**Product:** heavy tracked bomb-disposal robot with a lifting arm, a disruptor and a raised camera

**Who needs it and why**
- Police and army disposal teams need to inspect, remove or disrupt a suspect object while everyone stays at a distance.

**Volume and cost**
- 40 machines a year.
- Parts and assembly below €60,000; own tooling below €10,000 in all.

**Getting there**
- Passes a 750 mm doorway.
- Running gear takes up at most 1,100 mm of length while turning on a landing.
- At most 260 kg.
- Climbs stairs of 180 mm rise and 280 mm going.
- Drives at 0.6 m/s on the flat.
- Two hours of mixed work per charge.

**Handling**
- Lifts 55 kg from the floor and sets it down at a height of 1 m.
- Holds 55 kg at least 1.2 m ahead of the tracks.
- Reaches all round without turning the vehicle.
- Grips objects up to 230 mm wide, with at least 400 N at any opening.

**Disruptor and view**
- Takes the teams' 42 mm disruptor: 322 mm long, 2.6 kg.
- Can aim it while an object is held.
- A camera can look from 2.2 m above the floor.

**Control and safety**
- Encrypted radio, and at least 150 m of fibre where radio is barred.
- One press on the machine, or a lost link, removes power from all motion and from firing. Everything then holds its position, and the operator still sees.

**Environment and service**
- Rain, dust and mud: IP65.
- The running gear's motors can be changed without taking off the arm.

**Design reasoning**

## What 55 kg does to a short vehicle

The load is 540 N. Take tracks at the 1,100 mm limit, with the load 1.2 m ahead of them, so 1,750 mm from the middle. I allow 200 kg in all, 50 kg of it arm, centred about 1,000 mm ahead. The combined centre of gravity lies (540 × 1,750 + 490 × 1,000) / 2,502 = 570 mm ahead of the middle. Fixed tracks end at 550 mm, so the machine would tip. It needs a support that folds away.

Stairs ask for the same thing. Their nosings are 333 mm apart, and the flat run between the outer road wheels is only 572 mm. Four tracked flippers, lowered 15°, touch the ground 808 mm from the middle at each end: 1,616 mm in all, or more than four nosings.

## Layout

| Question | Chosen | Alternative, and why it loses |
|---|---|---|
| Support | Four flippers | Longer fixed tracks: over 1,100 mm |
| Flipper position | Between hull and track | Outside the tracks: track centres fall from 540 to about 390 mm |
| Turret position | 342 mm ahead of the middle | In the middle: the load's reach ahead falls from 1,350 to about 1,010 mm |
| Shoulder drive | Linear actuator, 5.2 kg, or about 8 kg with its linkage | Two gearmotors of the elbow's size: 11.8 kg |
| Disruptor | Own limb on the elbow axis | On the gripper's limb: cannot aim while holding |
| Camera | Folding, telescopic mast | Fixed length: about 2.17 m high with the boom upright |

## Two motions through one axle

Inboard flippers force each flipper to turn on a tube around the wheel shaft. That 25 mm shaft carries both the flipper's root wheel and the track sprocket. Both have a radius of 90 mm, so belt and track run at one speed. Two motors at the rear drive all tracks and flipper belts; the tracks carry the drive to the front.

One gearmotor turns each flipper pair through 32-tooth pinions and sectors of a 49-tooth gear. If one flipper alone takes 880 N m, its teeth see 880 / 0.0735 = 12 kN, about 460 MPa at the root of a 24 mm face. Hence quenched and tempered 42CrMo4.

A welded hull does not hold gear centres. Boring it after welding would need a large machine for every hull. Instead, each axle's motors and bearing seats are lined up on the bench in a cradle of machined plates. Shims of 0.5 to 1.5 mm fill the gap to each hull wall.

Each side frame carries four sprung twin wheels and slides on its posts to tension the track.

## What each axis asks and gets

| Axis | Asked, N m | Rated, N m |
|---|---|---|
| Track, each | 200 × 9.81 × sin 32.7° × 0.09 / 2 = 48 | 55; 120 peak |
| Front flippers | about 880, propping the load (estimate) | 920 |
| Turret | (540 × 0.8 + 490 × 0.5) × sin 10° = 118, load drawn in, on a 10° slope | 245 |
| Shoulder | 540 × 1.50 + 490 × 0.70 = 1,150 | 9,000 × 0.158 = 1,420 |
| Elbow | 540 × 0.80 + 65 own weight = 500 | 550 |
| Wrist pitch | 540 × 0.46 + 20 own weight = 270 | 280 |
| Wrist roll | 540 × 0.076 = 41, with the load's centre 76 mm off the roll axis | 45; 65 peak |
| Disruptor pitch | 9 × 9.81 × 0.25 = 22 | 80 |
| Mast fold | 7.1, level and run out (estimate) | 8.9 |

The boom swings 110°. A long actuator on a fixed foot, centred on its best angle, would use its 275 mm stroke on a crank of 275 / (2 sin 55°) = 168 mm. Its lever at full reach is then 168 × cos 55° = 96 mm, which gives only 870 N m. Set off centre to give 1,150 N m there, it keeps only about 65 mm with the boom fully back: 580 N m, where a full load on a straight arm asks nearly 800. A four-bar linkage therefore carries the actuator's foot, and the lever grows from 103 mm with the boom raised to 158 mm at full reach. In the worst poses a full load still asks about 8.2 kN of the actuator. One of 8 kN would fall short, so it is rated at 9 kN, at 10.5 mm/s.

## A gripper that rolls without a cable

The grip motor stays in the wrist and turns an M14 screw through the hollow roll spindle, so no wire crosses the endless joint. In return, the grip motor must follow the roll, or the nut moves 2 mm per turn.

A full load with its centre 76 mm off the roll axis asks 41 N m. A 42 mm gearmotor like the grip's, of 15 N m, would give only 28 there, so the roll has a 52 mm one of 25 N m behind a 42:22 gear pair. At 97% that makes 25 × 42 / 22 × 0.97 = 46 N m, rated at 45. The wrist box is 126 mm tall to take it below the grip motor.

The nut pulls with 8.5 kN on 24 mm cranks; the links are 160 mm long. With the jaws shut, each gets 4,250 × 17.9 / 158 = 480 N, and more when they are open. They open to 260 mm.

## Forty a year: cut, fold, turn, mill

The tooling limit rules out cast housings, which would still need their seats machined. The only mould is a simple one for the road tyres. Gearmotors, slip rings and corded rubber tracks are bought.

| Pieces | Material | Process and what it asks |
|---|---|---|
| Hull sides, belly pan | 5052 | Laser, one folded pan; welded |
| Cradle cheeks; beds | 6061; 7075 | Cheeks' seat and outline milled in one holding; beds laser-cut |
| Flipper tubes, wheel shafts | 42CrMo4 | Turned; hexagon or keyseats milled |
| Flipper and frame plates | 6061, 6 and 5 mm | Laser; bored or reamed |
| Swing arms, sprockets | 7075, 15 mm | Laser; seats bored |
| Flipper and return rollers | Acetal | Turned; no mould |
| Boom plates; links | 6061; 7075, 8 mm | Laser; boom seats bored in one holding |
| Forearm, disruptor limb | 6061 | Milled hollow from plate, to enclose their reducers |
| Wrist box | 6063 | Sawn rectangular tube |
| Finger links; fingertips | 7075; C45 | Laser; milled and hardened |
| Deck boxes | 5052, 3 mm | Laser and brake |

## Power, cables and the stop

A 48 V, 28 Ah pack holds 1,344 Wh. Slip rings in the turret and in the bores of both elbow-axis reducers keep cables from twisting there.

The stop button and the computer's watchdog each drop one self-holding relay. That opens the contactor: the 48 V drives and the firing unit go dead, while the cameras keep their own 12 V supply, and with it the mast camera's pan and tilt. Brakes hold the joints; self-locking screws hold the shoulder and the mast slide.

## Assembly and service

The order is: welded hull, cradles, flippers, side frames and tracks, deck with turret, boxes, boom and linkage, forearm, mast, disruptor limb, lids.

The hull motors' foot screws lie above sealed plugs in the belly. With the lids, the bar under their joint, the battery, the board tray and the equipment shelf with its posts out, a flipper motor rises through the deck opening. A track motor rises through the rear box, but only after that side's track and rear flipper are off and the flipper motor has been slid forward.

## Check against the brief

| Target | Verdict |
|---|---|
| 750 mm doorway | Met: 657 mm |
| Running gear 1,100 mm | Met: 992 mm, flippers upright |
| 260 kg | To be weighed: 200 kg planned; the pieces add up to nearer 230 |
| Stairs | To be tested; at 230 kg the tracks' rated torque has no margin left, so the motors' heat over a long flight has to be worked out first, and stronger ones fitted if it is too much |
| 0.6 m/s | Met: 0.7 m/s at the drives' rated speed |
| Two hours | To be tested; allows 670 W on average |
| 55 kg, floor to 1 m | To be tested: the worst poses ask about 8.2 kN of the actuator (9 rated, 10 peak) and 41 N m of the roll (45 rated), which leaves each about a tenth in hand on paper |
| 55 kg, 1.2 m ahead | To be tested: 1.35 m ahead of the tracks, 0.97 m ahead of the lowered front flippers, is within the ratings on paper, but wrist and flippers have only about 4% in hand, and the load's centre must lie between the jaws; both sums have to be redone with weighed masses before release |
| All-round reach | Met for light objects: ±205° |
| 230 mm, 400 N | Met: 260 mm, at least 480 N |
| Disruptor, aimed while holding | Met in pitch, with its own drive and 42 mm clamps; the turret sets the bearing and swings the held object with it, and the teams have yet to be asked if that will do; recoil to be tested |
| Camera at 2.2 m | Met: 2.5 m |
| Radio; 150 m of fibre | Met: encrypted radio, 200 m reel |
| Stop | Missed so far for the mast camera's pan and tilt, which stay live on 12 V: their servos need a separate feed that the stop cuts. The rest is to be tested |
| IP65 | To be tested |
| Motor change, arm in place | To be tested: the ways out are there, but tight |
| Cost and tooling | Not costed: quotes for parts, assembly and the mould are needed before release; served by cut and machined pieces, bought drives and a single simple mould |

Two limits on handling remain. At full reach sideways, 55 kg puts the centre of gravity 0.46 m off the middle, outside the track's edge at 0.33 m. A full load is therefore lifted ahead and drawn in before the turret swings. The operator's care is not enough here: no machine may go out until its computer has a guard that halts any move of tracks, turret, arm or flippers that would bring it close to tipping. That need is missed so far, and the model has no such guard. The computer reads the joints' angles and the slope, but how it is to learn the held weight has to be worked out. The guard's limits, on slopes too, have to be worked out and tested, and will cost some reach to the side. And 480 N holds 55 kg by friction alone only above a coefficient of 540 / 960 = 0.56, so smooth heavy objects need a handle or an edge to lift by. One with neither could slip and fall, so the operating instructions, still to be written, must rule out lifting it. Whether the buyer accepts that limit is an open question.

design.py (build123d, millimetres) builds the pieces and their assembly, and ends with product, the parts list, where each made piece names the folder of its shop programs. Its other words: bodies: what moves as one, the first standing still; joins: how the copies of a body hold; joints: a tree, each at 0 in the pose drawn; stops: copies that meet at the end of a range; loops: pins that close a linkage; couples: gears, screws, belts and cables; springs: their two ends; order: each copy with the way it comes from, and how far; show: about six seconds of the product at work; yearly: how many are made in a year; spec: the ratings, loads, sizes and flows of such a product; drives: what moves each axis; tools: tool points with their payload; harnesses: wires and cables with their ends, holds and runs, cut to length. Part 1 of 6:

FILE: design.py
"""Heavy tracked bomb-disposal robot: two sprung tracks, four flippers, a six-axis arm, a disruptor pod and a camera mast."""

import functools
import math
from contextlib import contextmanager

from build123d import *


# Running gear, in side view: x along the hull, y the height, z outward from the centre plane.
AXLE_X, AXLE_HEIGHT = 390, 180
HULL_END, HULL_SIDE, HULL_WALL = 460, 130, 10
HULL_BOTTOM, HULL_TOP, HULL_CHAMFER = 88, 278, 36
PAN_T, PAN_BEND = 4, 6
DECK_T = 8
HULL_INSIDE = HULL_SIDE - HULL_WALL
FLOOR = HULL_BOTTOM + PAN_T
DECK = HULL_TOP + DECK_T

TRACK_CENTRE, TRACK_W, TRACK_T, TRACK_LUG, TRACK_PITCHES = 270, 116, 8, 8, 42
SPROCKET_R, SPROCKET_T, SPROCKET_TEETH = 90, 15, 11
ROAD_X, ROAD_R, ROAD_RIM = (286, 84), 45, 38
ROAD_HEIGHT = TRACK_LUG + TRACK_T + ROAD_R
WHEEL_IN, WHEEL_W = 23, 22
RETURN_X, RETURN_R = 105, 32
RETURN_HEIGHT = AXLE_HEIGHT + SPROCKET_R - RETURN_R
FRAME_GAP, FRAME_T, SWING_T, STRAP_T = 32, 5, 15, 5
FRAME_OUT = FRAME_GAP / 2 + FRAME_T
SWING_PIVOT, DAMPER_FOOT, DAMPER_TOP = (62, 62), (12, 37), (48, 182)  # from the road wheel
DAMPER_L = math.dist(DAMPER_FOOT, DAMPER_TOP)
SPRING_SEAT, SPRING_D, SPRING_WIRE, SPRING_FITTED, SPRING_COILS = 37, 30, 6, 95, 12
STRAP_SCREW = 66
FRAME_POSTS = [(-200, 153), (0, 171), (200, 153)]
TAKE_UP = (-10, 12)  # each side frame slides down its posts, outside the hull, and so tensions its track
JACK_POSTS, JACK_BLOCK_H, JACK_RISE, JACK_T, JACK_TENON = FRAME_POSTS[::2], 45, 73, 8, 14
SKIRT_OUT, SKIRT_T = 322, 3

FRONT_FLIPPER, REAR_FLIPPER = 39, 51
FLIPPER_L, ROOT_R, TIP_R, ROLLER_R = 432, SPROCKET_R, 55, 23.5  # belt and track run at one speed
FLIPPER_CENTRE, FLIPPER_GAP, FLIPPER_T = 172, 54, 6
BELT_W, BELT_T, BELT_PITCHES, ROOT_POCKETS = 64, 6, 35, 15
FLIPPER_WHEEL_W, ROOT_W, ROOT_RIM, GUIDE_W, GUIDE_H = 53, 52, 17, 16, 8
FLIPPER_TIES = [(126, 0), (215, 0), (304, 0)]
FLIPPER_ROLLERS = [(u, s * v) for u, v in ((131, 56), (236, 47.5), (340, 39)) for s in (-1, 1)]
FLIPPER_PINS = FLIPPER_TIES + FLIPPER_ROLLERS
TIP_AXLE, CAM_T, CAM_STOP, CAM_NOTCHES = 20, 3, 15.5, range(-3, 5)  # each notch moves the tip wheel by 1
GEAR_MODULE, GEAR_W = 2.5, 20  # of the turret
FLIPPER_RANGE = (-45, 90)  # from level
SECTOR_MODULE, SECTOR_TEETH, SECTOR_KEPT, LAY_TEETH, SECTOR_W, SECTOR_RECESS = 3, 49, 22, 32, 24, 2
LAY_CENTRES, LAY_DROP, LAY_WEB, LAY_PILOT = SECTOR_MODULE * (SECTOR_TEETH + LAY_TEETH) / 2, 10, 8, 30
LAY_X, LAY_HEIGHT = AXLE_X - math.sqrt(LAY_CENTRES**2 - LAY_DROP**2), AXLE_HEIGHT - LAY_DROP
HEXAGON, HEX_PLAY = 36, 0.1
RING_PRESS, DOWEL_PRESS, BUSH_PRESS = 0.02, 0.03, 0.07  # seats N7 and S7; bushes are reamed H7 after pressing
BLOCK_T, BUSH_SEAT = 20, 28
SHAFT_IN, TUBE_IN, GEAR_IN, HOUSING_IN, HUB_IN = 4, 71, 74, 98.6, 252  # inner ends of what sits on an axle
TUBE_SHOULDER, HOUSING_OUT, WALL_SEAT = 129.7, 138, 83  # the tube has 0.2 of end play
HOUSING_SEAT, HOUSING_COLLAR, FLIPPER_SEAT, SPROCKET_SEAT = 75, 82, 55, 40  # seats H7
CRADLE_T, CRADLE_FRONT, CRADLE_REAR, CRADLE_TOP, FOOT, BED_T = 15, 58, -160, 80, -78, 8  # the frame round an axle, from that axle
SHIM_T = 1  # the cradle's clearance to each wall
CRADLE_OUT = HULL_INSIDE - SHIM_T
CRADLE_IN = CRADLE_OUT - CRADLE_T
KEY_W, KEY_FLOOR, KEY_TOP = 8, 8.5, 15.8  # DIN 6885 on a 25 shaft, from the axis
SHAFT_KEYS, KEY_L = (32, 174, 263), 28  # their middles, DIN 6885 8 x 7

# Deck, in plan.
BOX_T, BOX_BEND = 3, 4
MAIN_BOX, MAIN_BOX_X = (352, 350, 91), 83
REEL_COVER, REEL_COVER_X = (222, 350, 46), 175
REAR_BOX, REAR_LID, REAR_BOX_X = (141, 245, 141), (155, 259, 51), 366
GASKET_T, GASKET_GAP, TRAY_T = 3, 2, 6  # the posts stop the lid with its foam squeezed by a third
LID = DECK + MAIN_BOX[2] + GASKET_GAP
REAR_TOP = DECK + REAR_BOX[2] + GASKET_GAP + BOX_T
POST_L = LID - DECK - BOX_T
SHELF, SHELF_T, SHELF_X = FLOOR + POST_L, 6, 64
BATTERY, BATTERY_X, LID_JOINT = (116, 296, 82), -19, 63  # the two lids meet under the reel cover's edge
LID_BAR, LID_CHANNEL, LID_BAR_SCREW = (45, 15), 21, 9
FIBRE_HEIGHT, FIBRE_TUBE = 402, 10
UPPER_LEVER_X, LOWER_LEVER_X, LEVER_HEIGHTS = 183, 124, (10, 30)
ANTENNAS, ANTENNA_PORT = (-241, -130), 258
POWER_BOARD, POWER_BOARD_AT, ARM_BOARD, BOARD_T, STANDOFF = (180, 176), (158, -58), (130, 60), 1.6, 8

# Arm, in side view: x along each link, y across it, z toward the far side.
TURRET_X, SHOULDER_HEIGHT = -342, 529
SLEW_H, SLEW_ROOF, RING_SEAT, RING_D, RING_H, PEDESTAL_D, PEDESTAL_TOP = 58, 13, 56, 165, 22, 176, 94
SLEW_TEETH, SLEW_PINION_TEETH, SLEW_GEAR_FOOT = 61, 19, 22
SLEW_PINION_X = GEAR_MODULE * (SLEW_TEETH + SLEW_PINION_TEETH) / 2
CHEEK_IN, CHEEK_T = 41, 10
CHEEK_FOOT = DECK + PEDESTAL_TOP - SHOULDER_HEIGHT
BOOM_ANGLE, BOOM_W, BOOM_IN, BOOM_T = 121.3, 150, 32, 8
ELBOW_AXIS, RAM_PIN, RAM_EAR, RAM_EAR_ROOT = (745, -23), (722, -101), 20, 15  # on the boom
BOOM_OUT = BOOM_IN + BOOM_T
SHOULDER_SHAFT, SHOULDER_SEAT, ELBOW_SEAT, WRIST_SEAT = 36, 44, 50, 40  # H7
ELBOW_PILOT, WRIST_PILOT, FLAT_PILOT = 100, 92, 62  # the seats of the reducers' cases, H7
BOOM_PADS, PAD_SCREWS, PAD_T = (213, 423, 633), [(0, -23), (0, 23)], 2
LOWER_PIVOT, KNEE, LINK_BEND, UPPER_PIVOT = (28, -98), (210, 67), (26, 113), (87, 28)  # the last on the boom, the others on the turret
LINK_T, LINK_W, LINK_THROAT, UPPER_LINK_IN, LOWER_LINK_IN = 8, 38, 30, 43, 54
LINK_PIN, LINK_SEAT = 20, 23
FOREARM_ANGLE, POD_ANGLE, WRIST_ANGLE, BARREL_ANGLE = 18, -13.5, -14, -7.5
ARM_IN, FOREARM_PLATE, FOREARM_D, FOREARM_TOP, TUB_WALL = 44, 8, 73, 92, 8
POD_IN, POD_PLATE, POD_D, POD_WALL, COVER_T = 51, 5, 58, 5, 2
FOREARM_OUT, POD_OUT = ARM_IN + FOREARM_PLATE + FOREARM_D, POD_IN + POD_PLATE + POD_D
FOREARM_OUTLINE = [(-78, -78, 12), (412, -78, 8), (412, 64, 8), (323, 64, 12), (308, FOREARM_TOP, 8), (-78, FOREARM_TOP, 8)]
POD_OUTLINE = [(-71, -100, 12), (407, -100, 12), (407, 40, 12), (85, 40, 20), (65, 54, 20), (-71, 54, 12)]
WRIST_AXIS, ROLL_RISE, MAST_AXIS, BARREL_MOUNT = (341, -7), 22, (-40, 149), (277, 6)  # the roll axis passes over the pitch axis
WRIST_REAR, WRIST_FRONT, WRIST_H, WRIST_W, WRIST_WALL, WRIST_DROP, WRIST_CENTRE = -62, 192, 126, 84, 6, 19, 173
ROLL_MODULE, ROLL_TEETH, PINION_TEETH, ROLL_GEAR_W, ROLL_HEXAGON = 1.5, 42, 22, 14, 30
ROLL_OFFSET = ROLL_MODULE * (ROLL_TEETH + PINION_TEETH) / 2
NOSE_REAR, NOSE_T, MOTOR_FACE, SPINDLE_REAR, SPINDLE_FLANGE, PALM_REAR = 156, 34, 125, 132.5, 191, 197
PALM_GAP, PALM_T, FINGER_T, HOLDER_T = 28, 6, 6, 15
OUTER_PIVOT, INNER_PIVOT, FINGER_L, FINGER_ANGLE = (232, 37.5), (258, 19), 160, 22
GRIP_BUSH, GRIP_COLLAR, GRIP_THREAD = 171.9, 188, 14
CRANK_L, CRANK_ANGLE, CRANK_ROOT = 24, -140, 20  # from its link
TIP_SCREWS = [(428, 91), (441, 84), (456, 79), (471, 79)]
MAST_RISE, MAST_TUBE, MAST_WALL, MAST_REAR, MAST_FRONT, MAST_STROKE = 29, 42, 3, -40, 272, 350

PITCH = {3: 0.5, 4: 0.7, 5: 0.8, 6: 1, 8: 1.25, 10: 1.5, 12: 1.75, 14: 2, 16: 2, 20: 2.5, 25: 1.5}
CLEARANCE = {3: 3.4, 4: 4.5, 5: 5.5, 6: 6.6, 8: 9, 10: 11}
X, Y, Z = Vector(1, 0, 0), Vector(0, 1, 0), Vector(0, 0, 1)


def polar(radius, angle, about=(0, 0)):
    return about[0] + radius * math.cos(math.radians(angle)), about[1] + radius * math.sin(math.radians(angle))


def heading(a, b):
    return math.degrees(math.atan2(b[1] - a[1], b[0] - a[0]))


def bolt_circle(diameter, count, start=0, about=(0, 0)):
    return [polar(diameter / 2, start + 360 * k / count, about) for k in range(count)]


def grid(xs, ys):
    return [(x, y) for x in xs for y in ys]


def both(*values):
    return [s * v for v in values for s in (-1, 1)]


def shifted(points, by):
    return [(p[0] + by[0], p[1] + by[1], *p[2:]) for p in points]


def at(z, points):
    return [(x, y, z) for x, y in points]


# Hole patterns that two pieces share.
CRADLE_BOLTS = grid((0,), both(56)) + [(-75, 45), (-75, -56), (-135, -56)]
BED_SCREW_X, BRIDGE_SCREW_X, CRADLE_SCREW_Z = (-151, -120, -92, -60, -25, 12), (29, 49), CRADLE_IN + CRADLE_T / 2
TUBE_BOLTS, TUBE_DOWELS = bolt_circle(74, 6, 30), bolt_circle(74, 3)
SPROCKET_BOLTS = bolt_circle(55, 6)
CAP_BOLTS = bolt_circle(29, 6)
BEARING_CAP_SCREWS = bolt_circle(43.5, 3)
DECK_SCREW_X = both(60, 185, 310, 435)
DECK_SCREWS = grid(DECK_SCREW_X, both(HULL_SIDE - HULL_WALL / 2))
DRIVE_CENTRE, DRIVE_FEET = 35, grid((-40, 5), both(21))
FLIPPER_DRIVE_FEET, LAY_BOLTS = grid(both(42), both(86)), bolt_circle(52, 8)
SHELF_POSTS = grid(both(120), both(50))
LID_POSTS, LID_RIB_SCREWS = grid((-76, 242), both(158)), grid((-84,), (0, *both(65, 130)))
LID_BAR_SCREWS = shifted(grid(both(16), both(53, 158)), (LID_JOINT, 0))
LID_SCREWS = LID_POSTS + LID_BAR_SCREWS
BOX_SCREWS = grid((-55, 30, 145, 234), both(105.5))
POWER_BOARD_SCREWS = grid(both(85), (-83, 0, 83)) + grid(both(29), (44,))
COMPUTER, COMPUTER_SCREWS = (115, 0), grid(both(26), both(76))
RADIO, RADIO_SCREWS = (-6, -80), grid(both(52), both(11))
CONTACTOR, CONTACTOR_SCREWS = (112, 128), grid(both(28), (0,))
REEL, REEL_SCREWS = (175, -10), bolt_circle(204, 4, 45)
REAR_BOX_SCREWS = grid(both(54), both(100))
CLEAT_SCREW_X = both(13)
SLEW_SCREWS, SLEW_DOWELS = [*grid((-35, 40, 115, 195), both(87)), (-87, 0), (225, 0)], [(0, -87), (155, 87)]
MOTOR_SHAFT, TANG, TANG_SLOT = 12, 7, 10.5  # of the wrist's gearmotors
GREASE_PORT, SLIP_RING_SCREWS = (27, -92, 25), bolt_circle(52, 3)
RING_OUTER_BOLTS = bolt_circle(148, 10)
RING_INNER_BOLTS, RING_COUNTERBORE = bolt_circle(97, 10, 18), 5.4
CHEEK_SCREW_X = (-43, -18, 20, 50)
SHOULDER_BOLTS, ENCODER_SCREWS = bolt_circle(66, 4, 45), bolt_circle(84, 3)
DRIVER_SCREWS = [(247, 37), (391, 37)]
ELBOW_BOLTS, ELBOW_DOWELS = [polar(35, a) for a in both(15, 45, 105, 135)], [polar(35, a) for a in both(75)]
POD_BOLTS, POD_DOWELS = bolt_circle(38, 6), bolt_circle(38, 2, 90)
ELBOW_MOTOR_BOLTS, WRIST_MOTOR_BOLTS, WRIST_EAR_BOLTS = bolt_circle(134, 12, 15), bolt_circle(116, 12, 15), [(44, 53), (53, 41)]
FLAT_MOTOR_BOLTS = grid(both(35), both(35))
GEARMOTOR_BOLTS = bolt_circle(35, 4, 45)
FOREARM_SCREWS = [*grid((-62, 68, 178, 288, 406), (-73,)), *grid((-72, 48, 168, 288), (87,)), (406, 59)]
COVER_SCREWS = [(163, 84), (42, 84), (-71, 84), (-71, 6), (-71, -70), (66, -70), (68, -3), (171, -3), (240, -3), (250, 84)]
POD_SCREWS = [*grid((-56, 55, 174), (-95,)), *grid((-56, 55), (49,))]
POD_COVER_SCREWS, POD_MIDDLE_SCREWS = [*grid((287, 395), (-95, 35)), (185, 35)], grid((185, 285), (-30,))
ARM_BOARD_AT, ARM_BOARD_SCREWS = (170, 42), grid(both(60), both(25))
WRIST_BOLTS, WRIST_DOWELS = bolt_circle(64, 8, 22.5), bolt_circle(64, 2)
NOSE_SCREWS = grid((NOSE_REAR + NOSE_T / 2,), (21, -48))
WRIST_PILLARS = grid(both(27), (29, -67))
WRIST_BRIDGE_SCREWS = grid((-4,), (-12, 0, 12))
SPINDLE_BOLTS, SPINDLE_DOWELS = grid(both(7), both(27)), grid((0,), both(21))
PALM_SCREW_Y = both(14, 40)
MAST_FOOT_X, MAST_FLANGE_BOLTS, MAST_HUB_BOLTS = (-13, 0, 13), bolt_circle(63, 4, 45), [polar(14, a) for a in (0, 180, 240, 300)]
CLAMP_X, CLAMP_SCREW_Y, BUFFER_SCREWS = (-10, 70), both(17), grid((-96, 90), both(8))

TRACK_WHEELS = [(AXLE_X, AXLE_HEIGHT, SPROCKET_R), (-AXLE_X, AXLE_HEIGHT, SPROCKET_R), (-ROAD_X[0], ROAD_HEIGHT, ROAD_R), (ROAD_X[0], ROAD_HEIGHT, ROAD_R)]
BELT_WHEELS = [(0, 0, ROOT_R), (FLIPPER_L, 0, TIP_R)]
CRANK_PIN = polar(CRANK_L, FINGER_ANGLE + CRANK_ANGLE, OUTER_PIVOT)
OUTER_END, INNER_END = polar(FINGER_L, FINGER_ANGLE, OUTER_PIVOT), polar(FINGER_L, FINGER_ANGLE, INNER_PIVOT)

# Frames of the links.
WORLD = Location()
FLIP = Rot(0, 180, 0)
ALONG = Rot(0, 90, 0)  # lays a piece's z along the link
LEFT = Plane((0, 0, 0), X, -Y).location
RIGHT = Rot(0, 0, 180) * LEFT
SLEW = Pos(TURRET_X, 0, DECK)
TURRET = Plane((TURRET_X, 0, SHOULDER_HEIGHT), -X, Y).location
BOOM = TURRET * Rot(0, 0, BOOM_ANGLE)
ELBOW = BOOM * Pos(*ELBOW_AXIS)
FOREARM = ELBOW * Rot(0, 0, FOREARM_ANGLE - BOOM_ANGLE)
POD = ELBOW * Rot(0, 0, POD_ANGLE - BOOM_ANGLE)
PITCHED = FOREARM * Pos(*WRIST_AXIS, -WRIST_CENTRE) * Rot(0, 0, WRIST_ANGLE - FOREARM_ANGLE)
WRIST = PITCHED * Pos(0, ROLL_RISE)
MAST = FOREARM * Pos(*MAST_AXIS, -WRIST_CENTRE)
UPPER_END = tuple((TURRET.inverse() * BOOM * Pos(*UPPER_PIVOT)).position)[:2]
RAM_END = tuple((TURRET.inverse() * BOOM * Pos(*RAM_PIN)).position)[:2]
RAM_L = math.dist(KNEE, RAM_END)
RAM = TURRET * Pos(*KNEE) * Rot(0, 0, heading(KNEE, RAM_END))
ROD_END_L, ROD_END_IN, RAM_NOSE, RAM_GUIDE = 66, 26, 327, 430  # ISO 12240-4 M16, and how far it is screwed in; the ends of case and guide tube
RAM_ROD_L = RAM_L - ROD_END_L + ROD_END_IN

# 42CrMo4 is bought quenched and tempered (750 MPa yield), and 7075 plate ground to 0.05.
ALUMINIUM, SHEET, STRONG = "aluminium 6061-T6", "aluminium 5052-H32", "aluminium 7075-T6"
ALLOY, CARBON, PLATE, STAINLESS, BRONZE, ACETAL = "alloy steel 42CrMo4", "steel C45", "structural steel S355", "stainless steel 303", "phosphor bronze", "acetal (POM)"
BLACK, DARK, GREY, ORANGE = "#252528 paint", "#37373a paint", "#505054 paint", "#e58a45 paint"
RUBBER, BRIGHT, BLACKENED, ANODISED, ZINC = "#242426 rubber", "stainless steel", "blackened steel", "#303033 anodised", "#2b2c2f zinc"


# ---------------------------------------------------------------- features

PIECES, MAKERS, FEATURES, IN_WORK = {}, {}, {}, []


def piece(name, **entry):
    """Lists a piece, and keeps the holes, threads and turned contours that its function draws."""

    def listed(make):
        @functools.cache
        @functools.wraps(make)
        def built():
            IN_WORK.append({"name": name, "holes": [], "threads": []})
            shape = make()
            FEATURES[built] = IN_WORK.pop()
            if FEATURES[built]["threads"]:
                entry["threads"] = FEATURES[built]["threads"]
            return shape

        PIECES[name], MAKERS[name] = entry, built
        return built

    return listed


def made(name, material, finish, **more):
    return piece(name, folder=name.lower().replace(" ", "_"), material=material, finish=finish, **more)


def bought(name, what, grams, finish=BLACK, material="steel", **more):
    return piece(name, bought=what, grams=grams, finish=finish, material=material, **more)


def slab(sketch, z0, z1, mode=Mode.ADD):
    extrude([Pos(0, 0, z0) * face for face in sketch.faces()], z1 - z0, dir=Z, mode=mode)


def block(xs, ys, zs, radius=0, mode=Mode.ADD):
    slab(outline([(xs[0], ys[0], radius), (xs[1], ys[0], radius), (xs[1], ys[1], radius), (xs[0], ys[1], radius)]), *zs, mode)


def rod(diameter, length, start=(0, 0, 0), along=Z, mode=Mode.ADD):
    add(Solid.make_cylinder(diameter / 2, length, Plane(start, z_dir=along)), mode=mode)


def blend(part, corners, radius):
    """Rounds the upright edges of a plate that stand nearest to the corners."""
    upright = part.edges().filter_by(Axis.Z)
    fillet([upright.sort_by_distance((*corner, 0))[0] for corner in corners], radius)


def outline(corners):
    """A polygon through (x, y) or (x, y, corner radius)."""
    with BuildSketch(mode=Mode.PRIVATE) as sketch:
        Polygon(*[c[:2] for c in corners], align=None)
        for x, y, radius in (c for c in corners if len(c) > 2 and c[2]):
            fillet(sketch.vertices().sort_by_distance((x, y, 0))[0], radius)
    return sketch.sketch


def hexagon(flats):
    return outline(bolt_circle(flats / math.cos(math.pi / 6), 6))


def belt_arcs(wheels):
    """For wheels (x, y, r) taken anticlockwise: each one's centre, radius, the angle at which a belt meets it, and its wrap."""
    leaves = [heading(a, b) - math.degrees(math.acos((a[2] - b[2]) / math.dist(a[:2], b[:2]))) for a, b in zip(wheels, wheels[1:] + wheels[:1])]
    return [(w[:2], w[2], leaves[k - 1], (leaves[k] - leaves[k - 1]) % 360) for k, w in enumerate(wheels)]


def wrap(wheels, grow=0):
    """The face inside a taut band round the wheels."""
    arcs = [[polar(r + grow, start + f * sweep, centre) for f in (0, 0.5, 1)] for centre, r, start, sweep in belt_arcs(wheels)]
    with BuildSketch(mode=Mode.PRIVATE) as sketch:
        with BuildLine():
            for arc, following in zip(arcs, arcs[1:] + arcs[:1]):
                ThreePointArc(*arc)
                Line(arc[2], following[0])
        make_face()
    return sketch.sketch


def belt_stations(wheels, count):
    """Evenly spaced places round a belt, as (x, y, direction of the outward normal)."""
    arcs, stretches = belt_arcs(wheels), []
    for (centre, r, start, sweep), (next_centre, next_r, leave, _) in zip(arcs, arcs[1:] + arcs[:1]):
        stretches.append((centre, r, start, r * math.radians(sweep), math.dist(polar(r, leave, centre), polar(next_r, leave, next_centre))))
    pitch, places, run = sum(s[3] + s[4] for s in stretches) / count, [], 0
    for centre, r, start, curved, straight in stretches:
        while run < curved + straight and len(places) < count:
            normal = start + math.degrees(min(run, curved) / r)
            places.append((*polar(max(run - curved, 0), normal + 90, polar(r, normal, centre)), normal))
            run += pitch
        run -= curved + straight
    return places


def gear(module, teeth, backlash):
    """The face of an involute gear of 20 degrees, a tooth on +x."""
    pitch = module * teeth / 2
    base, tip, root = pitch * math.cos(math.radians(20)), pitch + module, pitch - 1.25 * module

    def half(r):
        roll, at_pitch = math.acos(base / max(r, base)), math.radians(20)
        return math.degrees(math.pi / 2 / teeth - backlash / 2 / pitch + math.tan(at_pitch) - at_pitch - math.tan(roll) + roll)

    low = max(root, base)
    with BuildSketch(mode=Mode.PRIVATE) as sketch:
        edges = []
        for angle in (360 * k / teeth for k in range(teeth)):
            for s in (-1, 1):
                edges.append(Edge.make_three_point_arc(*[polar(r, angle + s * half(r)) for r in (low, pitch, tip)]))
                if low > root:
                    edges.append(Edge.make_line(polar(root, angle + s * half(low)), polar(low, angle + s * half(low))))
            edges.append(Edge.make_line(polar(tip, angle - half(tip)), polar(tip, angle + half(tip))))
            edges.append(Edge.make_line(polar(root, angle + half(low)), polar(root, angle + 360 / teeth - half(low))))
        make_face(edges)
    return sketch.sketch


def contour(steps, side, edge):
    """Points (r, z) along steps (diameter, up to z[, "thread"]), with a lead-in chamfer on each free edge; side is 1 outside, -1 in a bore."""
    points, starts = [], [0, *(s[1] for s in steps)]
    for k, (d, end, *threaded) in enumerate(steps):
        for z, other, way in ((starts[k], k - 1, 1), (end, k + 1, -1)):
            last = not 0 <= other < len(steps)
            drop = 9 if last else side * (d - steps[other][0]) / 2
            groove = 0 < other < len(steps) - 1 and all(side * (steps[other + n][0] - steps[other][0]) > 0.5 for n in (-1, 1))
            size = round(0.65 * PITCH[d], 1) if threaded else min(edge, (end - starts[k]) / 4)
            corner = [(d / 2 - side * size, z), (d / 2, z + way * size)] if size and drop >= size + 0.2 and not groove else [(d / 2, z)]
            points += corner[::way]
    return points


def turned(outside, inside=(), edge=0.5):
    """Revolves a stepped outside and bore about z, from z = 0."""
    outer = contour(outside, 1, edge)
    inner = contour(inside, -1, edge) if inside else [(0, 0), (0, outside[-1][1])]
    revolve(Plane.XZ * outline(outer + inner[::-1]).face(), Axis.Z)
    IN_WORK[-1].update(outer=outer, inner=inner if inside else [])
    for (d, end, *threaded), start in zip(outside, [0, *(s[1] for s in outside)]):
        if threaded:
            thread(d, (0, 0, start), (0, 0, end), male=True)


def thread(d, start, end, male=False, pitch=None):
    IN_WORK[-1]["threads"].append({"male": male, "d": d, "pitch": pitch or PITCH[d], "from": list(start), "to": list(end)})


def sink(spots, along, section, **hole):
    """Cuts holes of one half section (r, depth)."""
    tool = Solid.revolve(Face(Wire.make_polygon([(r, 0, z) for r, z in [(0, 0), *section]])), 360, Axis.Z)
    add([Plane(spot, z_dir=along) * tool for spot in spots], mode=Mode.SUBTRACT)
    IN_WORK[-1]["holes"] += [{"at": tuple(spot), "along": tuple(along), **hole} for spot in spots]


def drill(spots, d, depth, along=-Z, through=True):
    sink(spots, along, [(d / 2, 0), (d / 2, depth), (0, depth + (0 if through else 0.3 * d))], d=d, depth=depth, through=through)


def ream(spots, d, depth, along=-Z, through=True):
    """H7 holes with a lead-in."""
    sink(spots, along, [(d / 2 + 0.3, 0), (d / 2, 0.3), (d / 2, depth), (0, depth + (0 if through else 0.3 * d))], d=d, depth=depth, through=through, ream=True, countersink=d + 0.6)


def clear(spots, m, depth, along=-Z):
    drill(spots, CLEARANCE[m], depth, along)


def countersink(spots, m, depth, along=-Z):
    """Clearance holes for ISO 10642 heads."""
    r, head = CLEARANCE[m] / 2, 1.12 * m
    sink(spots, along, [(head, 0), (r, head - r), (r, depth), (0, depth)], d=2 * r, depth=depth, through=True, countersink=2 * head)


def tap(spots, m, depth, along=-Z, through=False, fine=None):
    pitch = fine or PITCH[m]
    core, drilled = round(m - pitch + 0.01, 1), depth + (0 if through else 2 * pitch)
    end = [(0, depth)] if through else [(core / 2, depth), (core / 2, drilled), (0, drilled + 0.3 * core)]
    sink(spots, along, [(m / 2, 0), (m / 2, depth), *end], d=core, depth=drilled, through=through, tap=m, pitch=pitch, tap_depth=depth)
    for spot in spots:
        thread(m, spot, Vector(spot) + along * depth, pitch=pitch)


def keyway(z0, z1):
    """DIN 6885 hub keyway for a 25 shaft."""
    block((0, KEY_TOP), both(KEY_W / 2), (z0, z1), mode=Mode.SUBTRACT)


def tang_slot(z):
    """Takes the two flats of a gearmotor's shaft."""
    block(both(TANG / 2 + 0.05), both(9), (z, z + TANG_SLOT), mode=Mode.SUBTRACT)


def flats(size, z0, z1):
    """Six flats on a shaft."""
    slab(hexagon(2 * size) - hexagon(size), z0, z1, Mode.SUBTRACT)
    IN_WORK[-1].setdefault("flats", []).append((size, z0, z1))


def tray(length, width, height):
    """A floor with four walls bent up; the walls meet corner to corner above a relief."""
    bend = BOX_BEND + BOX_T
    for plane, span, run in ((Plane.XZ, length / 2, width / 2), (Plane.YZ, width / 2, length / 2)):
        inner = span - BOX_T
        section = outline([(-span, height), (-span, 0, bend), (span, 0, bend), (span, height), (inner, height), (inner, BOX_T, BOX_BEND), (-inner, BOX_T, BOX_BEND), (-inner, height)])
        extrude(plane * section.face(), run - bend - 1, both=True)
        for s in (-1, 1):
            wall = outline([(s * inner, bend + 2), (s * span, bend + 2), (s * span, height), (s * inner, height)])
            extrude(plane * wall.face(), run - BOX_T - 0.3, both=True)


def notch(spot, width, rim, along):
    """A slot in a tray's wall, from a spot up to the rim."""
    section = Plane(spot, Z, along) * wrap([(0, 0, width / 2), (rim, 0, width / 2)]).face()
    extrude(section, BOX_T, dir=along, mode=Mode.SUBTRACT)
    IN_WORK[-1]["holes"].append({"at": tuple(spot), "along": tuple(along), "d": width, "depth": BOX_T, "through": True, "open": True})


# ---------------------------------------------------------------- standard parts

# Dark screws are class 10.9, bright ones A2-70. All are set in medium thread locker, which also seals those that pass a wall.
SCREW_KINDS = {"Cap": "ISO4762", "Button": "ISO7380", "Sunk": "ISO10642", "Set": "ISO4026", "Hex": "ISO4017"}
CAP_HEAD = {3: 5.5, 4: 7, 5: 8.5, 6: 10, 8: 13}
BUTTON_HEAD = {3: 5.7, 4: 7.6, 5: 9.5, 6: 10.5, 8: 14, 10: 17.5}


def make_screw(kind, m, length):
    r, tip = m / 2, min(0.12 * m, 0.6)
    if kind == "Cap":
        head = [(r, 0), (CAP_HEAD[m] / 2, 0), (CAP_HEAD[m] / 2, 0.9 * m), (0.45 * CAP_HEAD[m], m)]
    elif kind == "Hex":
        head = [(r, 0), (6.4, 0), (7.6, 0.8), (7.6, 4.5), (6.4, 5.3)]  # M8
    elif kind == "Button":
        head = [(r, 0), (BUTTON_HEAD[m] / 2, 0), (BUTTON_HEAD[m] / 2, 0.08 * m), (0.45 * BUTTON_HEAD[m], 0.22 * m), (0.4 * m, 0.55 * m)]
    else:
        head = [(r, -0.62 * m), (1.12 * m, 0)] if kind == "Sunk" else [(r, 0)]
    top = head[-1][1]
    with BuildPart() as screw:
        revolve(Plane.XZ * outline([(0, -length), (r - tip, -length), (r, tip - length), *head, (0, top)]).face(), Axis.Z)
        if kind == "Hex":
            slab(hexagon(13), -length, top, Mode.INTERSECT)
        else:
            slab(hexagon(m * {"Cap": 0.8, "Set": 0.5}.get(kind, 0.62)), top - 0.45 * m, top, Mode.SUBTRACT)
    return screw.part


def make_nut(m, across, height, collar=0):
    with BuildPart() as nut:
        slab(hexagon(across), 0, height)
        if collar:
            rod(0.94 * across, height + collar)
        Hole(m / 2)
    return nut.part


def make_ring(bore, outside, width):
    with BuildPart() as ring:
        rod(outside, width)
        Hole(bore / 2)
    return ring.part


def make_circlip(groove, outside, thickness, mouth=0.1):
    with BuildPart() as clip:
        rod(outside, thickness)
        Hole(groove / 2)
        block((0, outside), both(mouth * groove / 2), (0, thickness), mode=Mode.SUBTRACT)
    return clip.part


@bought("Key 8x28", "parallel key DIN 6885 A 8 x 7 x 28", 11, BRIGHT)
def make_key():
    with BuildPart() as key:
        with BuildSketch():
            SlotOverall(KEY_L, KEY_W)
        extrude(amount=7)
    return key.part


def bearing_seat(code):
    return BEARINGS[code][2] - RING_PRESS


def make_dowel(d, length):
    with BuildPart() as dowel:
        turned([(d, length)], edge=d / 10)
    return dowel.part


def make_grommet(hole, cable, length):
    with BuildPart() as grommet:
        turned([(hole + 0.6, length)], [(hole - 5, length - 1.5), (cable, length)])
    return grommet.part


CLINCH_HOLE = {4: 5.4, 6: 8.7}


def make_clinch_nut(m, across, height):
    with BuildPart() as nut:
        rod(across, height)
        rod(CLINCH_HOLE[m], 0.9, along=-Z)
        Hole(m / 2)
    return nut.part


BEARINGS = {  # what is ordered, bore, outside, width, grams
    "32907": ("taper roller bearing 32907 35 x 55 x 14", 35, 55, 14, 120),
    "6005": ("sealed ball bearing 6005-2RS 25 x 47 x 12", 25, 47, 12, 80),
    "3202": ("sealed double-row ball bearing 3202-2RS 15 x 35 x 15.9", 15, 35, 15.9, 66),
}
for code, (what, bore, outside, width, grams) in BEARINGS.items():
    race = bore + 0.32 * (outside - bore)
    bought(f"Bearing {code} inner ring", what, 0.3 * grams, BRIGHT)(functools.partial(make_ring, bore, race, width))
    bought(f"Bearing {code} outer ring", what, 0.7 * grams, BRIGHT)(functools.partial(make_ring, race + 0.1, outside, width))
for size, groove, outside, thickness in ((25, 23.9, 30.5, 1.2), (75, 72, 86, 2.5)):
    bought(f"Circlip {size}", f"circlip DIN 471 {size} x {thickness}", round(size * size * thickness / 450, 1), BLACKENED, "spring steel", flexible=True)(functools.partial(make_circlip, groove, outside, thickness))
bought("Crescent ring 35", "crescent retaining ring H 35 x 1.5, fitted from the side", 3.5, BLACKENED, "spring steel", flexible=True)(functools.partial(make_circlip, 31.5, 39.4, 1.5, 0.88))
for washer, bore, outside, width, grams in (("shaft", 15, 27.6, 6.2, 15), ("housing", 16, 28, 2.8, 8)):
    bought(f"Bearing 51102 {washer} washer", "thrust ball bearing 51102 15 x 28 x 9", grams, BRIGHT)(functools.partial(make_ring, bore, outside, width))
for size, length in ((5, 10), (8, 20), (8, 24), (8, 28), (8, 40)):
    bought(f"Dowel {size}x{length}", f"hardened stainless dowel pin ISO 8734 {size} m6 x {length}", round(size * size * length / 164, 1), BLACKENED, "stainless steel 420")(functools.partial(make_dowel, size, length))
for site, hole, cable, length in (("Turret", 42, 27.6, 8), ("Lid", 20, 3.8, BOX_T), ("Mast", 14, 4.8, 6)):
    bought(f"{site} grommet", f"ribbed membrane grommet for a {hole} hole, EPDM", round(hole * length / 50, 1), RUBBER, "rubber EPDM")(functools.partial(make_grommet, hole, cable, length))
for site, hole, length in (("Camera", 11, WRIST_WALL), ("Drum", 16, 5)):
    bought(f"{site} grommet", f"plain grommet sleeve for a hole of {hole}, EPDM", 0.3, RUBBER, "rubber EPDM")(functools.partial(make_ring, hole - 2, hole + 0.4, length))
for size, across, height in ((4, 7.9, 2), (6, 11, 4)):
    piece(f"Clinch nut M{size}", bought=f"CLINCH M{size}")(functools.partial(make_clinch_nut, size, across, height))
bought("Sealing washer M8", "bonded seal 8.7 x 16 x 1.5, steel and NBR", 1.5, ZINC)(functools.partial(make_ring, 8.7, 16, 1.5))
bought("Washer M16", "large plain washer ISO 7093 17 x 50 x 3", 41, ZINC)(functools.partial(make_ring, 17, 50, 3))
piece("Lock nut M12", bought="ISO7040 M12")(functools.partial(make_nut, 12, 18, 10.8, 3.6))
piece("Nut M16", bought="ISO4032 M16")(functools.partial(make_nut, 16, 24, 14.8))
bought("Tip washer", "plain washer 8.4 x 20 x 2, stainless", 4, BRIGHT)(functools.partial(make_ring, 8.4, 20, 2))
piece("Thin nut M16", bought="ISO4035 M16")(functools.partial(make_nut, 16, 24, 8))
bought("Shim ring", "shim ring DIN 988 20 x 28 x 1.4, stainless", 3, BRIGHT)(functools.partial(make_ring, 20.1, 28, 1.4))
bought("Axle seal", "radial shaft lip seal 55 x 70 x 8 NBR", 22, RUBBER, "rubber NBR")(functools.partial(make_ring, 55, 70, 8))
bought("Shaft seal", "radial shaft lip seal 25 x 35 x 7 NBR", 6, RUBBER, "rubber NBR")(functools.partial(make_ring, 24.95, 35, 7))
bought("Roll seal", "axial face seal 61 x 66 x 3 NBR", 2, RUBBER, "rubber NBR")(functools.partial(make_ring, 61, 66, 3))


def make_flanged_bush(bore, outside, length, flange):
    wall = (outside - bore) / 2
    with BuildPart() as bush:
        rod(flange, wall)
        rod(outside, length - wall, along=-Z)
        Hole(bore / 2)
    return bush.part


for site, sizes, grams in (("Axle", (45, 50, 16, 58), 58), ("Pivot", (LINK_PIN, LINK_SEAT, 11.5, 30), 12)):
    bought(f"{site} bush", "PTFE-lined flanged bush ISO 3547 {} x {} x {}, maintenance-free, 140 MPa".format(*sizes), grams, "bronze", "bronze")(functools.partial(make_flanged_bush, *sizes))

HOUSING_GROOVE, HOUSING_CORD = (76.6, 5.2), 4  # 20% squeeze


@bought("Housing O-ring", "O-ring 76 x 4 NBR 70", 4, RUBBER, "rubber NBR")
def make_housing_o_ring():
    with BuildPart() as ring:
        Torus((HOUSING_GROOVE[0] + WALL_SEAT) / 4, HOUSING_CORD / 2)
    return ring.part


@bought("Belly plug", "screw plug M20 x 1.5 with a captive O-ring, IP68, stainless", 16, BRIGHT)
def make_belly_plug():
    with BuildPart() as plug:
        turned([(25, 3)], edge=0.7)
        rod(20, 5, along=-Z)
        slab(hexagon(8), -1, 3, Mode.SUBTRACT)
        thread(20, (0, 0, 0), (0, 0, -5), male=True, pitch=1.5)
    return plug.part


SHAFT_NUT_T = 9


@bought("Shaft nut", "self-locking slotted shaft nut KMK 5, M25 x 1.5, with a locking insert and its grub screw", 30, BRIGHT)
def make_shaft_nut():  # the insert clamps the thread at whatever preload is set
    with BuildPart() as nut:
        turned([(38, SHAFT_NUT_T)], [(25, SHAFT_NUT_T)])
        with PolarLocations(19, 4):
            Box(4, 5, 2 * SHAFT_NUT_T, mode=Mode.SUBTRACT)
        thread(25, (0, 0, 0), (0, 0, SHAFT_NUT_T))
    return nut.part


# ---------------------------------------------------------------- hull


def hull_profile(inset):
    """The hull's ends and belly in side view, from the top of one end round to the top of the other."""
    end, bottom, radius = HULL_END - inset, HULL_BOTTOM + inset, PAN_BEND + PAN_T - inset
    cut = HULL_CHAMFER - inset * (2 - math.sqrt(2))
    return [(-end, HULL_TOP), (-end, bottom + cut, radius), (cut - end, bottom, radius), (end - cut, bottom, radius), (end, bottom + cut, radius), (end, HULL_TOP)]


TRACK_MOTOR_SCREWS = [p for y in both(DRIVE_CENTRE) for p in shifted(DRIVE_FEET, (0, y))]
BULKHEAD_SCREWS = [(x, y) for x, y in TRACK_MOTOR_SCREWS if abs(y) < DRIVE_CENTRE]
FLIPPER_MOTOR_SCREWS = shifted(FLIPPER_DRIVE_FEET, (LAY_X - AXLE_X, 0))
BED_SCREWS, BRIDGE_SCREWS = grid(BED_SCREW_X, both(CRADLE_SCREW_Z)), grid(BRIDGE_SCREW_X, both(CRADLE_SCREW_Z))
BELLY_PLUGS = [(s * (AXLE_X + x), y) for s, feet in ((-1, FLIPPER_MOTOR_SCREWS), (1, FLIPPER_MOTOR_SCREWS + TRACK_MOTOR_SCREWS)) for x, y in feet]
BAY, HATCH = ((-74, 226), both(100)), ((78, 224), (36, 90))
BAY_SEAL, BAY_CORD, BAY_GROOVE = ((-82, 244), (-113, 113)), 2.5, (3.4, 1.9)  # 24% squeeze
MOTOR_WELL = ((307, 412), both(78))


@made("Hull side", SHEET, BLACK)
def make_hull_side():
    with BuildPart() as side:
        slab(outline(hull_profile(0)), 0, HULL_WALL)
        for s in (-1, 1):
            rod(WALL_SEAT, HULL_WALL, (s * AXLE_X, AXLE_HEIGHT, 0), mode=Mode.SUBTRACT)
            clear([(s * (AXLE_X + x), AXLE_HEIGHT + y, HULL_WALL) for x, y in CRADLE_BOLTS], 8, HULL_WALL)
        ream(at(HULL_WALL, FRAME_POSTS), 16, HULL_WALL)
        drill(at(HULL_WALL, grid(ANTENNAS, (ANTENNA_PORT,))), 16.3, HULL_WALL)
        tap([(x, HULL_TOP, HULL_WALL / 2) for x in DECK_SCREW_X], 5, 15, -Y)
    return side.part


@made("Belly pan", SHEET, BLACK)
def make_belly_pan():
    with BuildPart() as pan:
        section = outline(shifted(hull_profile(0) + hull_profile(PAN_T)[::-1], (0, -HULL_BOTTOM)))
        extrude(Plane.XZ * section.face(), HULL_INSIDE, both=True)
        tap(at(0, BELLY_PLUGS), 20, PAN_T, Z, through=True, fine=1.5)  # under the motors' foot screws
        clear(at(PAN_T, shifted(SHELF_POSTS, (SHELF_X, 0))), 5, PAN_T)
    return pan.part


# Each axle, with its motors and gears, lies in a cradle of machined plates, which the welded hull clamps through two shims.
# A motor is changed with cradle, deck, boxes and arm in place, as its foot screws lie over the belly plugs. With tray and shelf lifted
# out, a flipper motor slides out of mesh and rises through the bay. A track motor, once its flipper is drawn and the flipper motor is
# slid forward, rises through the rear box.


@made("Cradle bed", STRONG, "aluminium")
def make_cradle_bed():
    with BuildPart() as plate:
        half = [(-178, 98, 3), (CRADLE_REAR - 10, 98), (CRADLE_REAR, CRADLE_OUT), (22, CRADLE_OUT, 3)]
        slab(outline([(x, -y, *r) for x, y, *r in half] + half[::-1]), 0, BED_T)
        for xs, ys in (((-158, -68), both(62)), ((-48, 4), (72, 96)), ((-48, 4), (-96, -72))):
            block(xs, ys, (0, BED_T), 10, Mode.SUBTRACT)
        countersink(at(0, TRACK_MOTOR_SCREWS + FLIPPER_MOTOR_SCREWS), 8, BED_T, Z)
        countersink(at(0, BED_SCREWS), 6, BED_T, Z)
    return plate.part


CRADLE_OUTLINE = [(CRADLE_REAR, FOOT, 2), (24, FOOT), (CRADLE_FRONT, -44), (CRADLE_FRONT, CRADLE_TOP, 2), (18, CRADLE_TOP), (-84, 56, 10), (CRADLE_REAR, -48, 10)]


@made("Cradle cheek", ALUMINIUM, "aluminium")
def make_cradle_cheek():  # its foot and seat are cut in one holding
    with BuildPart() as plate:
        slab(outline(CRADLE_OUTLINE), 0, CRADLE_T)
        Hole(HOUSING_SEAT / 2)
        slab(outline([(-130, -42, 9), (-60, -42, 9), (-60, 28, 9), (-79, 28, 9)]), 0, CRADLE_T, Mode.SUBTRACT)
        tap(at(CRADLE_T, CRADLE_BOLTS), 8, CRADLE_T, through=True)
        tap([(x, FOOT, CRADLE_T / 2) for x in BED_SCREW_X], 6, 14, Y)
        tap([(x, CRADLE_TOP, CRADLE_T / 2) for x in BRIDGE_SCREW_X], 6, 14, -Y)
    return plate.part


@made("Cradle shim", SHEET, "aluminium")
def make_cradle_shim():  # cut in thicknesses of 0.5 to 1.5, and picked to fill the gap that welding and coat have left
    with BuildPart() as shim:
        slab(outline(CRADLE_OUTLINE), 0, SHIM_T)
        Hole(WALL_SEAT / 2 + 1)
        drill(at(SHIM_T, CRADLE_BOLTS), 10, SHIM_T)
    return shim.part


@made("Cradle bridge", ALUMINIUM, "aluminium")
def make_cradle_bridge():
    with BuildPart() as bar:
        block((20, CRADLE_FRONT), both(CRADLE_OUT - 0.5), (0, BED_T), 3)
        clear(at(BED_T, BRIDGE_SCREWS), 6, BED_T)
    return bar.part


@made("Nose bulkhead", ALUMINIUM, "aluminium")
def make_nose_bulkhead():  # holds the inner end of a front wheel shaft; its foot is milled parallel to the bore
    with BuildPart() as bulkhead:
        slab(outline([(-50, FOOT, 2), (16, FOOT, 2), (28, 26, 22), (-22, 26, 22)]), 0, BLOCK_T)
        Hole(BUSH_SEAT / 2)
        tap([(x, FOOT, BLOCK_T / 2) for x, y in BULKHEAD_SCREWS if y > 0], 8, 14, Y)
    return bulkhead.part


def bay_seal_line(grow=0):
    (x0, x1), (y0, y1) = BAY_SEAL
    return outline([(x, y, 12 + grow) for x, y in ((x0 - grow, y0 - grow), (x1 + grow, y0 - grow), (x1 + grow, y1 + grow), (x0 - grow, y1 + grow))])


@bought("Bay O-ring", "O-ring 340 x 2.5 NBR 70", 6.5, RUBBER, "rubber NBR")
def make_bay_o_ring():
    line = bay_seal_line().wire()
    with BuildPart() as ring:
        with BuildSketch(Plane(line @ 0, z_dir=line % 0)):
            Circle(BAY_CORD / 2)
        sweep(path=line)
    return ring.part


@made("Deck", ALUMINIUM, BLACK)
def make_deck():
    turret, pinion = (TURRET_X, 0), (TURRET_X + SLEW_PINION_X, 0)
    with BuildPart() as deck:
        block(both(HULL_END), both(HULL_SIDE + 3), (0, DECK_T), 4)
        for opening in (BAY, MOTOR_WELL):
            block(*opening, (0, DECK_T), 6, Mode.SUBTRACT)
        rod(SLEW_BARREL[1] + 2, DECK_T, (pinion[0] + SLEW_BARREL[0], 0, 0), mode=Mode.SUBTRACT)
        slab(bay_seal_line(BAY_GROOVE[0] / 2) - bay_seal_line(-BAY_GROOVE[0] / 2), DECK_T - BAY_GROOVE[1], DECK_T, Mode.SUBTRACT)
        rod(39, DECK_T, (*turret, 0), mode=Mode.SUBTRACT)
        tap(at(DECK_T, shifted(SLIP_RING_SCREWS, turret)), 4, DECK_T, through=True)
        rod(FLAT_PILOT, DECK_T, (*pinion, 0), mode=Mode.SUBTRACT)
        ream(at(DECK_T, shifted(SLEW_DOWELS, turret)), 5 - DOWEL_PRESS, DECK_T)
        countersink(at(DECK_T, shifted(FLAT_MOTOR_BOLTS, pinion)), 6, DECK_T)
        countersink(at(DECK_T, DECK_SCREWS), 5, DECK_T)
        clear(at(DECK_T, shifted(SLEW_SCREWS, turret)), 5, DECK_T)
        tap(at(DECK_T, BOX_SCREWS + shifted(REAR_BOX_SCREWS, (REAR_BOX_X, 0))), 5, DECK_T, through=True)
    return deck.part


def square_bar(length):
    block(both(8), both(8), (0, length))
    tap([(0, 0, length)], 5, 15)
    tap([(0, 0, 0)], 5, 15, Z)


@made("Post", ALUMINIUM, "aluminium")
def make_post():
    with BuildPart() as post:
        square_bar(POST_L)
    return post.part


@made("Lid bar", ALUMINIUM, "aluminium")
def make_lid_bar():  # both lids are screwed down on its lands, with their gaskets in the channel between
    half, height = MAIN_BOX[1] / 2 - BOX_T, LID_BAR[1]
    with BuildPart() as bar:
        block(both(LID_BAR[0] / 2), both(half), (0, height))
        block(both(LID_CHANNEL / 2), both(half), (height - GASKET_GAP, height), mode=Mode.SUBTRACT)
        tap(at(height, shifted(LID_BAR_SCREWS, (-LID_JOINT, 0))), 5, height, through=True)
        for s in (-1, 1):
            tap([(0, s * half, height - LID_BAR_SCREW)], 5, 12, Y * -s)
    return bar.part


@made("Equipment shelf", SHEET, "aluminium")
def make_equipment_shelf():
    with BuildPart() as shelf:
        block(both(132), (-98, 84), (0, SHELF_T), 8)
        for window in (((-106, 8), (-56, 68)), ((88, 108), (-82, 68))):
            block(*window, (0, SHELF_T), 8, Mode.SUBTRACT)
        countersink(at(SHELF_T, SHELF_POSTS), 5, SHELF_T)
        tap(at(SHELF_T, shifted(shifted(COMPUTER_SCREWS, COMPUTER) + shifted(RADIO_SCREWS, RADIO), (-SHELF_X, 0))), 4, SHELF_T, through=True)
    return shelf.part


# The pack's foot reaches down into the hull: 4.0 litres for 1,344 Wh, with two layers of 42 cells in the middle and 20 in the near end.
PLINTH, PLINTH_H = (both(53), (-58, 92)), 103

PLUG_BAY, AUXILIARY = (5, 20, 42), (30, -100)  # the recesses for its two plugs


@bought("Battery", "lithium-ion pack 13S8P 48 V 28 Ah in a hard case with a lifting strap, with BMS protection, on-off input, SB50 outlet fused at 40 A and auxiliary outlet fused at 7.5 A", 6800, "#2b4f8f plastic", "ABS")
def make_battery():
    half_l, half_w, height = BATTERY[0] / 2, BATTERY[1] / 2, BATTERY[2]
    with BuildPart() as battery:
        block(both(half_l), both(half_w), (0, height), 6)
        block(*PLINTH, (-PLINTH_H, 0), 10)
        chamfer(battery.edges().group_by(Axis.Z)[0], 2)
        block((PLUG_BAY[0], half_l), (PLUG_BAY[1], half_w), (PLUG_BAY[2], height), mode=Mode.SUBTRACT)
        block((AUXILIARY[0], half_l), (AUXILIARY[1] - 22, AUXILIARY[1] + 22), (PLUG_BAY[2], height), mode=Mode.SUBTRACT)
        block((-52, 0), both(55), (height - 26, height), 8, Mode.SUBTRACT)
        block((-26, -4), both(56), (height - 3, height - 1))
    return battery.part


SWITCH_X, SWITCH_HEIGHT = 172, 52  # key switch
STRIP_X, STRIP_W, EARTH_X, LOW_SCREW = -78, 20, 246, 18


@made("Main box", SHEET, BLACK)
def make_main_box():
    wall = MAIN_BOX[1] / 2
    with BuildPart() as box:
        tray(*MAIN_BOX)
        block([x - MAIN_BOX_X for x in BAY[0]], BAY[1], (0, BOX_T), 6, Mode.SUBTRACT)
        clear(at(BOX_T, shifted(BOX_SCREWS + LID_POSTS, (-MAIN_BOX_X, 0))), 5, BOX_T)
        for s in (-1, 1):
            clear([(LID_JOINT - MAIN_BOX_X, s * wall, LID - DECK - LID_BAR_SCREW)], 5, BOX_T, Y * -s)
            drill([(x - MAIN_BOX_X, s * wall, LOW_SCREW) for x in (STRIP_X, EARTH_X)], CLINCH_HOLE[4], BOX_T, Y * -s)
        drill([(LOWER_LEVER_X - MAIN_BOX_X, -wall, LID - DECK - LEVER_HEIGHTS[1])], CLINCH_HOLE[6], BOX_T, Y)
        drill([(SWITCH_X - MAIN_BOX_X, wall, SWITCH_HEIGHT)], 22.3, BOX_T, -Y)  # IEC 60947-5-1
    return box.part


@made("Corner strip", SHEET, DARK)
def make_corner_strip():
    with BuildPart() as strip:
        block(both(STRIP_W / 2), (-9, MAIN_BOX[2] - LOW_SCREW - 2), (0, COVER_T), 2)
        clear([(0, 0, COVER_T)], 4, COVER_T)
    return strip.part


def make_seam(height):
    """The sealer that closes the corner of a folded box, and the relief under it."""
    bend = BOX_BEND + BOX_T
    section = outline([(-bend - 1, 0), (0, 0, bend), (0, bend + 2), (-bend - 1, bend + 2)]).face()
    with BuildPart() as seam:
        extrude(Plane.XZ * section, bend + 1, dir=-Y)
        extrude(Plane.YZ * section, bend + 1, dir=-X, mode=Mode.INTERSECT)
        slab(outline([(-BOX_T - 0.3, -BOX_T - 0.3), (0, -BOX_T - 0.3), (0, 0, BOX_T), (-BOX_T - 0.3, 0)]), bend + 2, height)
    return seam.part


FOLDED = {"Main box": MAIN_BOX, "Reel cover": REEL_COVER, "Rear box": REAR_BOX, "Rear lid": REAR_LID}
for folded, (*_, rim) in FOLDED.items():
    bought(f"{folded} seam", "polyurethane seam sealer", round(0.6 + rim / 90, 1), "#2c2c2f rubber", "rubber")(functools.partial(make_seam, rim))


@made("Board tray", ALUMINIUM, "aluminium")
def make_board_tray():  # seats the battery, carries the power board and presses the box on its O-ring
    with BuildPart() as plate:
        half = [(-85, 116, 6), (56, 116, 6), (56, 148, 6), (250, 148, 6)]
        slab(outline([(x, -y, r) for x, y, r in half] + half[::-1]), 0, TRAY_T)
        block([SWITCH_X + x for x in both(18)], (140, 160), (0, TRAY_T), 4, Mode.SUBTRACT)  # passes the key switch
        seat = [BATTERY_X + x for x in both(PLINTH[0][1] + 0.3)], (PLINTH[1][0] - 0.3, PLINTH[1][1] + 0.3)
        for window in (HATCH, seat, ((86, 224), (-88, -26))):
            block(*window, (0, TRAY_T), 10, Mode.SUBTRACT)
        countersink(at(TRAY_T, BOX_SCREWS), 5, TRAY_T)
        tap(at(TRAY_T, shifted(CONTACTOR_SCREWS, CONTACTOR)), 4, TRAY_T, through=True)
        tap(at(TRAY_T, shifted(POWER_BOARD_SCREWS, POWER_BOARD_AT)), 3, TRAY_T, through=True)
    return plate.part


def gasket(front, rear, half_w, lap=2):
    """A frame of self-adhesive closed-cell EPDM over a rim with these outer faces."""
    block((front - lap, rear + lap), both(half_w + lap), (0, GASKET_T), 4)
    block((front - lap + 5, rear + lap - 5), both(half_w + lap - 5), (0, GASKET_T), 3, Mode.SUBTRACT)


BOX_FRONT, BOX_REAR = (MAIN_BOX_X + x for x in both(MAIN_BOX[0] / 2))


@made("Lid gasket", "foam", RUBBER)
def make_lid_gasket():
    with BuildPart() as frame:
        gasket(LID_JOINT + 4, BOX_REAR, MAIN_BOX[1] / 2)
    return frame.part


@made("Battery gasket", "foam", RUBBER)
def make_battery_gasket():  # its two tongues press the pack into its seat
    with BuildPart() as frame:
        gasket(BOX_FRONT, LID_JOINT - 4, MAIN_BOX[1] / 2)
        for s in (-1, 1):
            block((BATTERY_X - 45, BATTERY_X), sorted((s * 120, s * MAIN_BOX[1] / 2)), (0, GASKET_T))
    return frame.part


@made("Rear gasket", "foam", RUBBER)
def make_rear_gasket():
    with BuildPart() as frame:
        gasket(*both(REAR_BOX[0] / 2), REAR_BOX[1] / 2, 0)
    return frame.part


LID_PORT = (205, 135)
CLEAT_Y = MAIN_BOX[1] / 2 - BOX_T - 5
UPPER_CLEAT_SCREWS = shifted(grid(CLEAT_SCREW_X, both(CLEAT_Y)), (UPPER_LEVER_X, 0))
LEVER_STUD = 12
LOWER_CLEAT = LOWER_LEVER_X + 12, LEVER_STUD + 5 - MAIN_BOX[1] / 2  # the tip of the lowest lever's stud bears on it
LOWER_CLEAT_SCREWS = shifted(grid(CLEAT_SCREW_X, (0,)), LOWER_CLEAT)


@made("Main lid", SHEET, DARK)
def make_main_lid():
    with BuildPart() as lid:
        block((LID_JOINT + 0.3, REEL_COVER_X + REEL_COVER[0] / 2), both(MAIN_BOX[1] / 2 + 3), (0, BOX_T), 2)
        clear(at(BOX_T, [p for p in LID_SCREWS if p[0] > LID_JOINT] + UPPER_CLEAT_SCREWS + LOWER_CLEAT_SCREWS), 5, BOX_T)
        drill(at(BOX_T, shifted(REEL_SCREWS, REEL)), CLINCH_HOLE[4], BOX_T)
        drill([(*LID_PORT, BOX_T)], 20, BOX_T)
    return lid.part
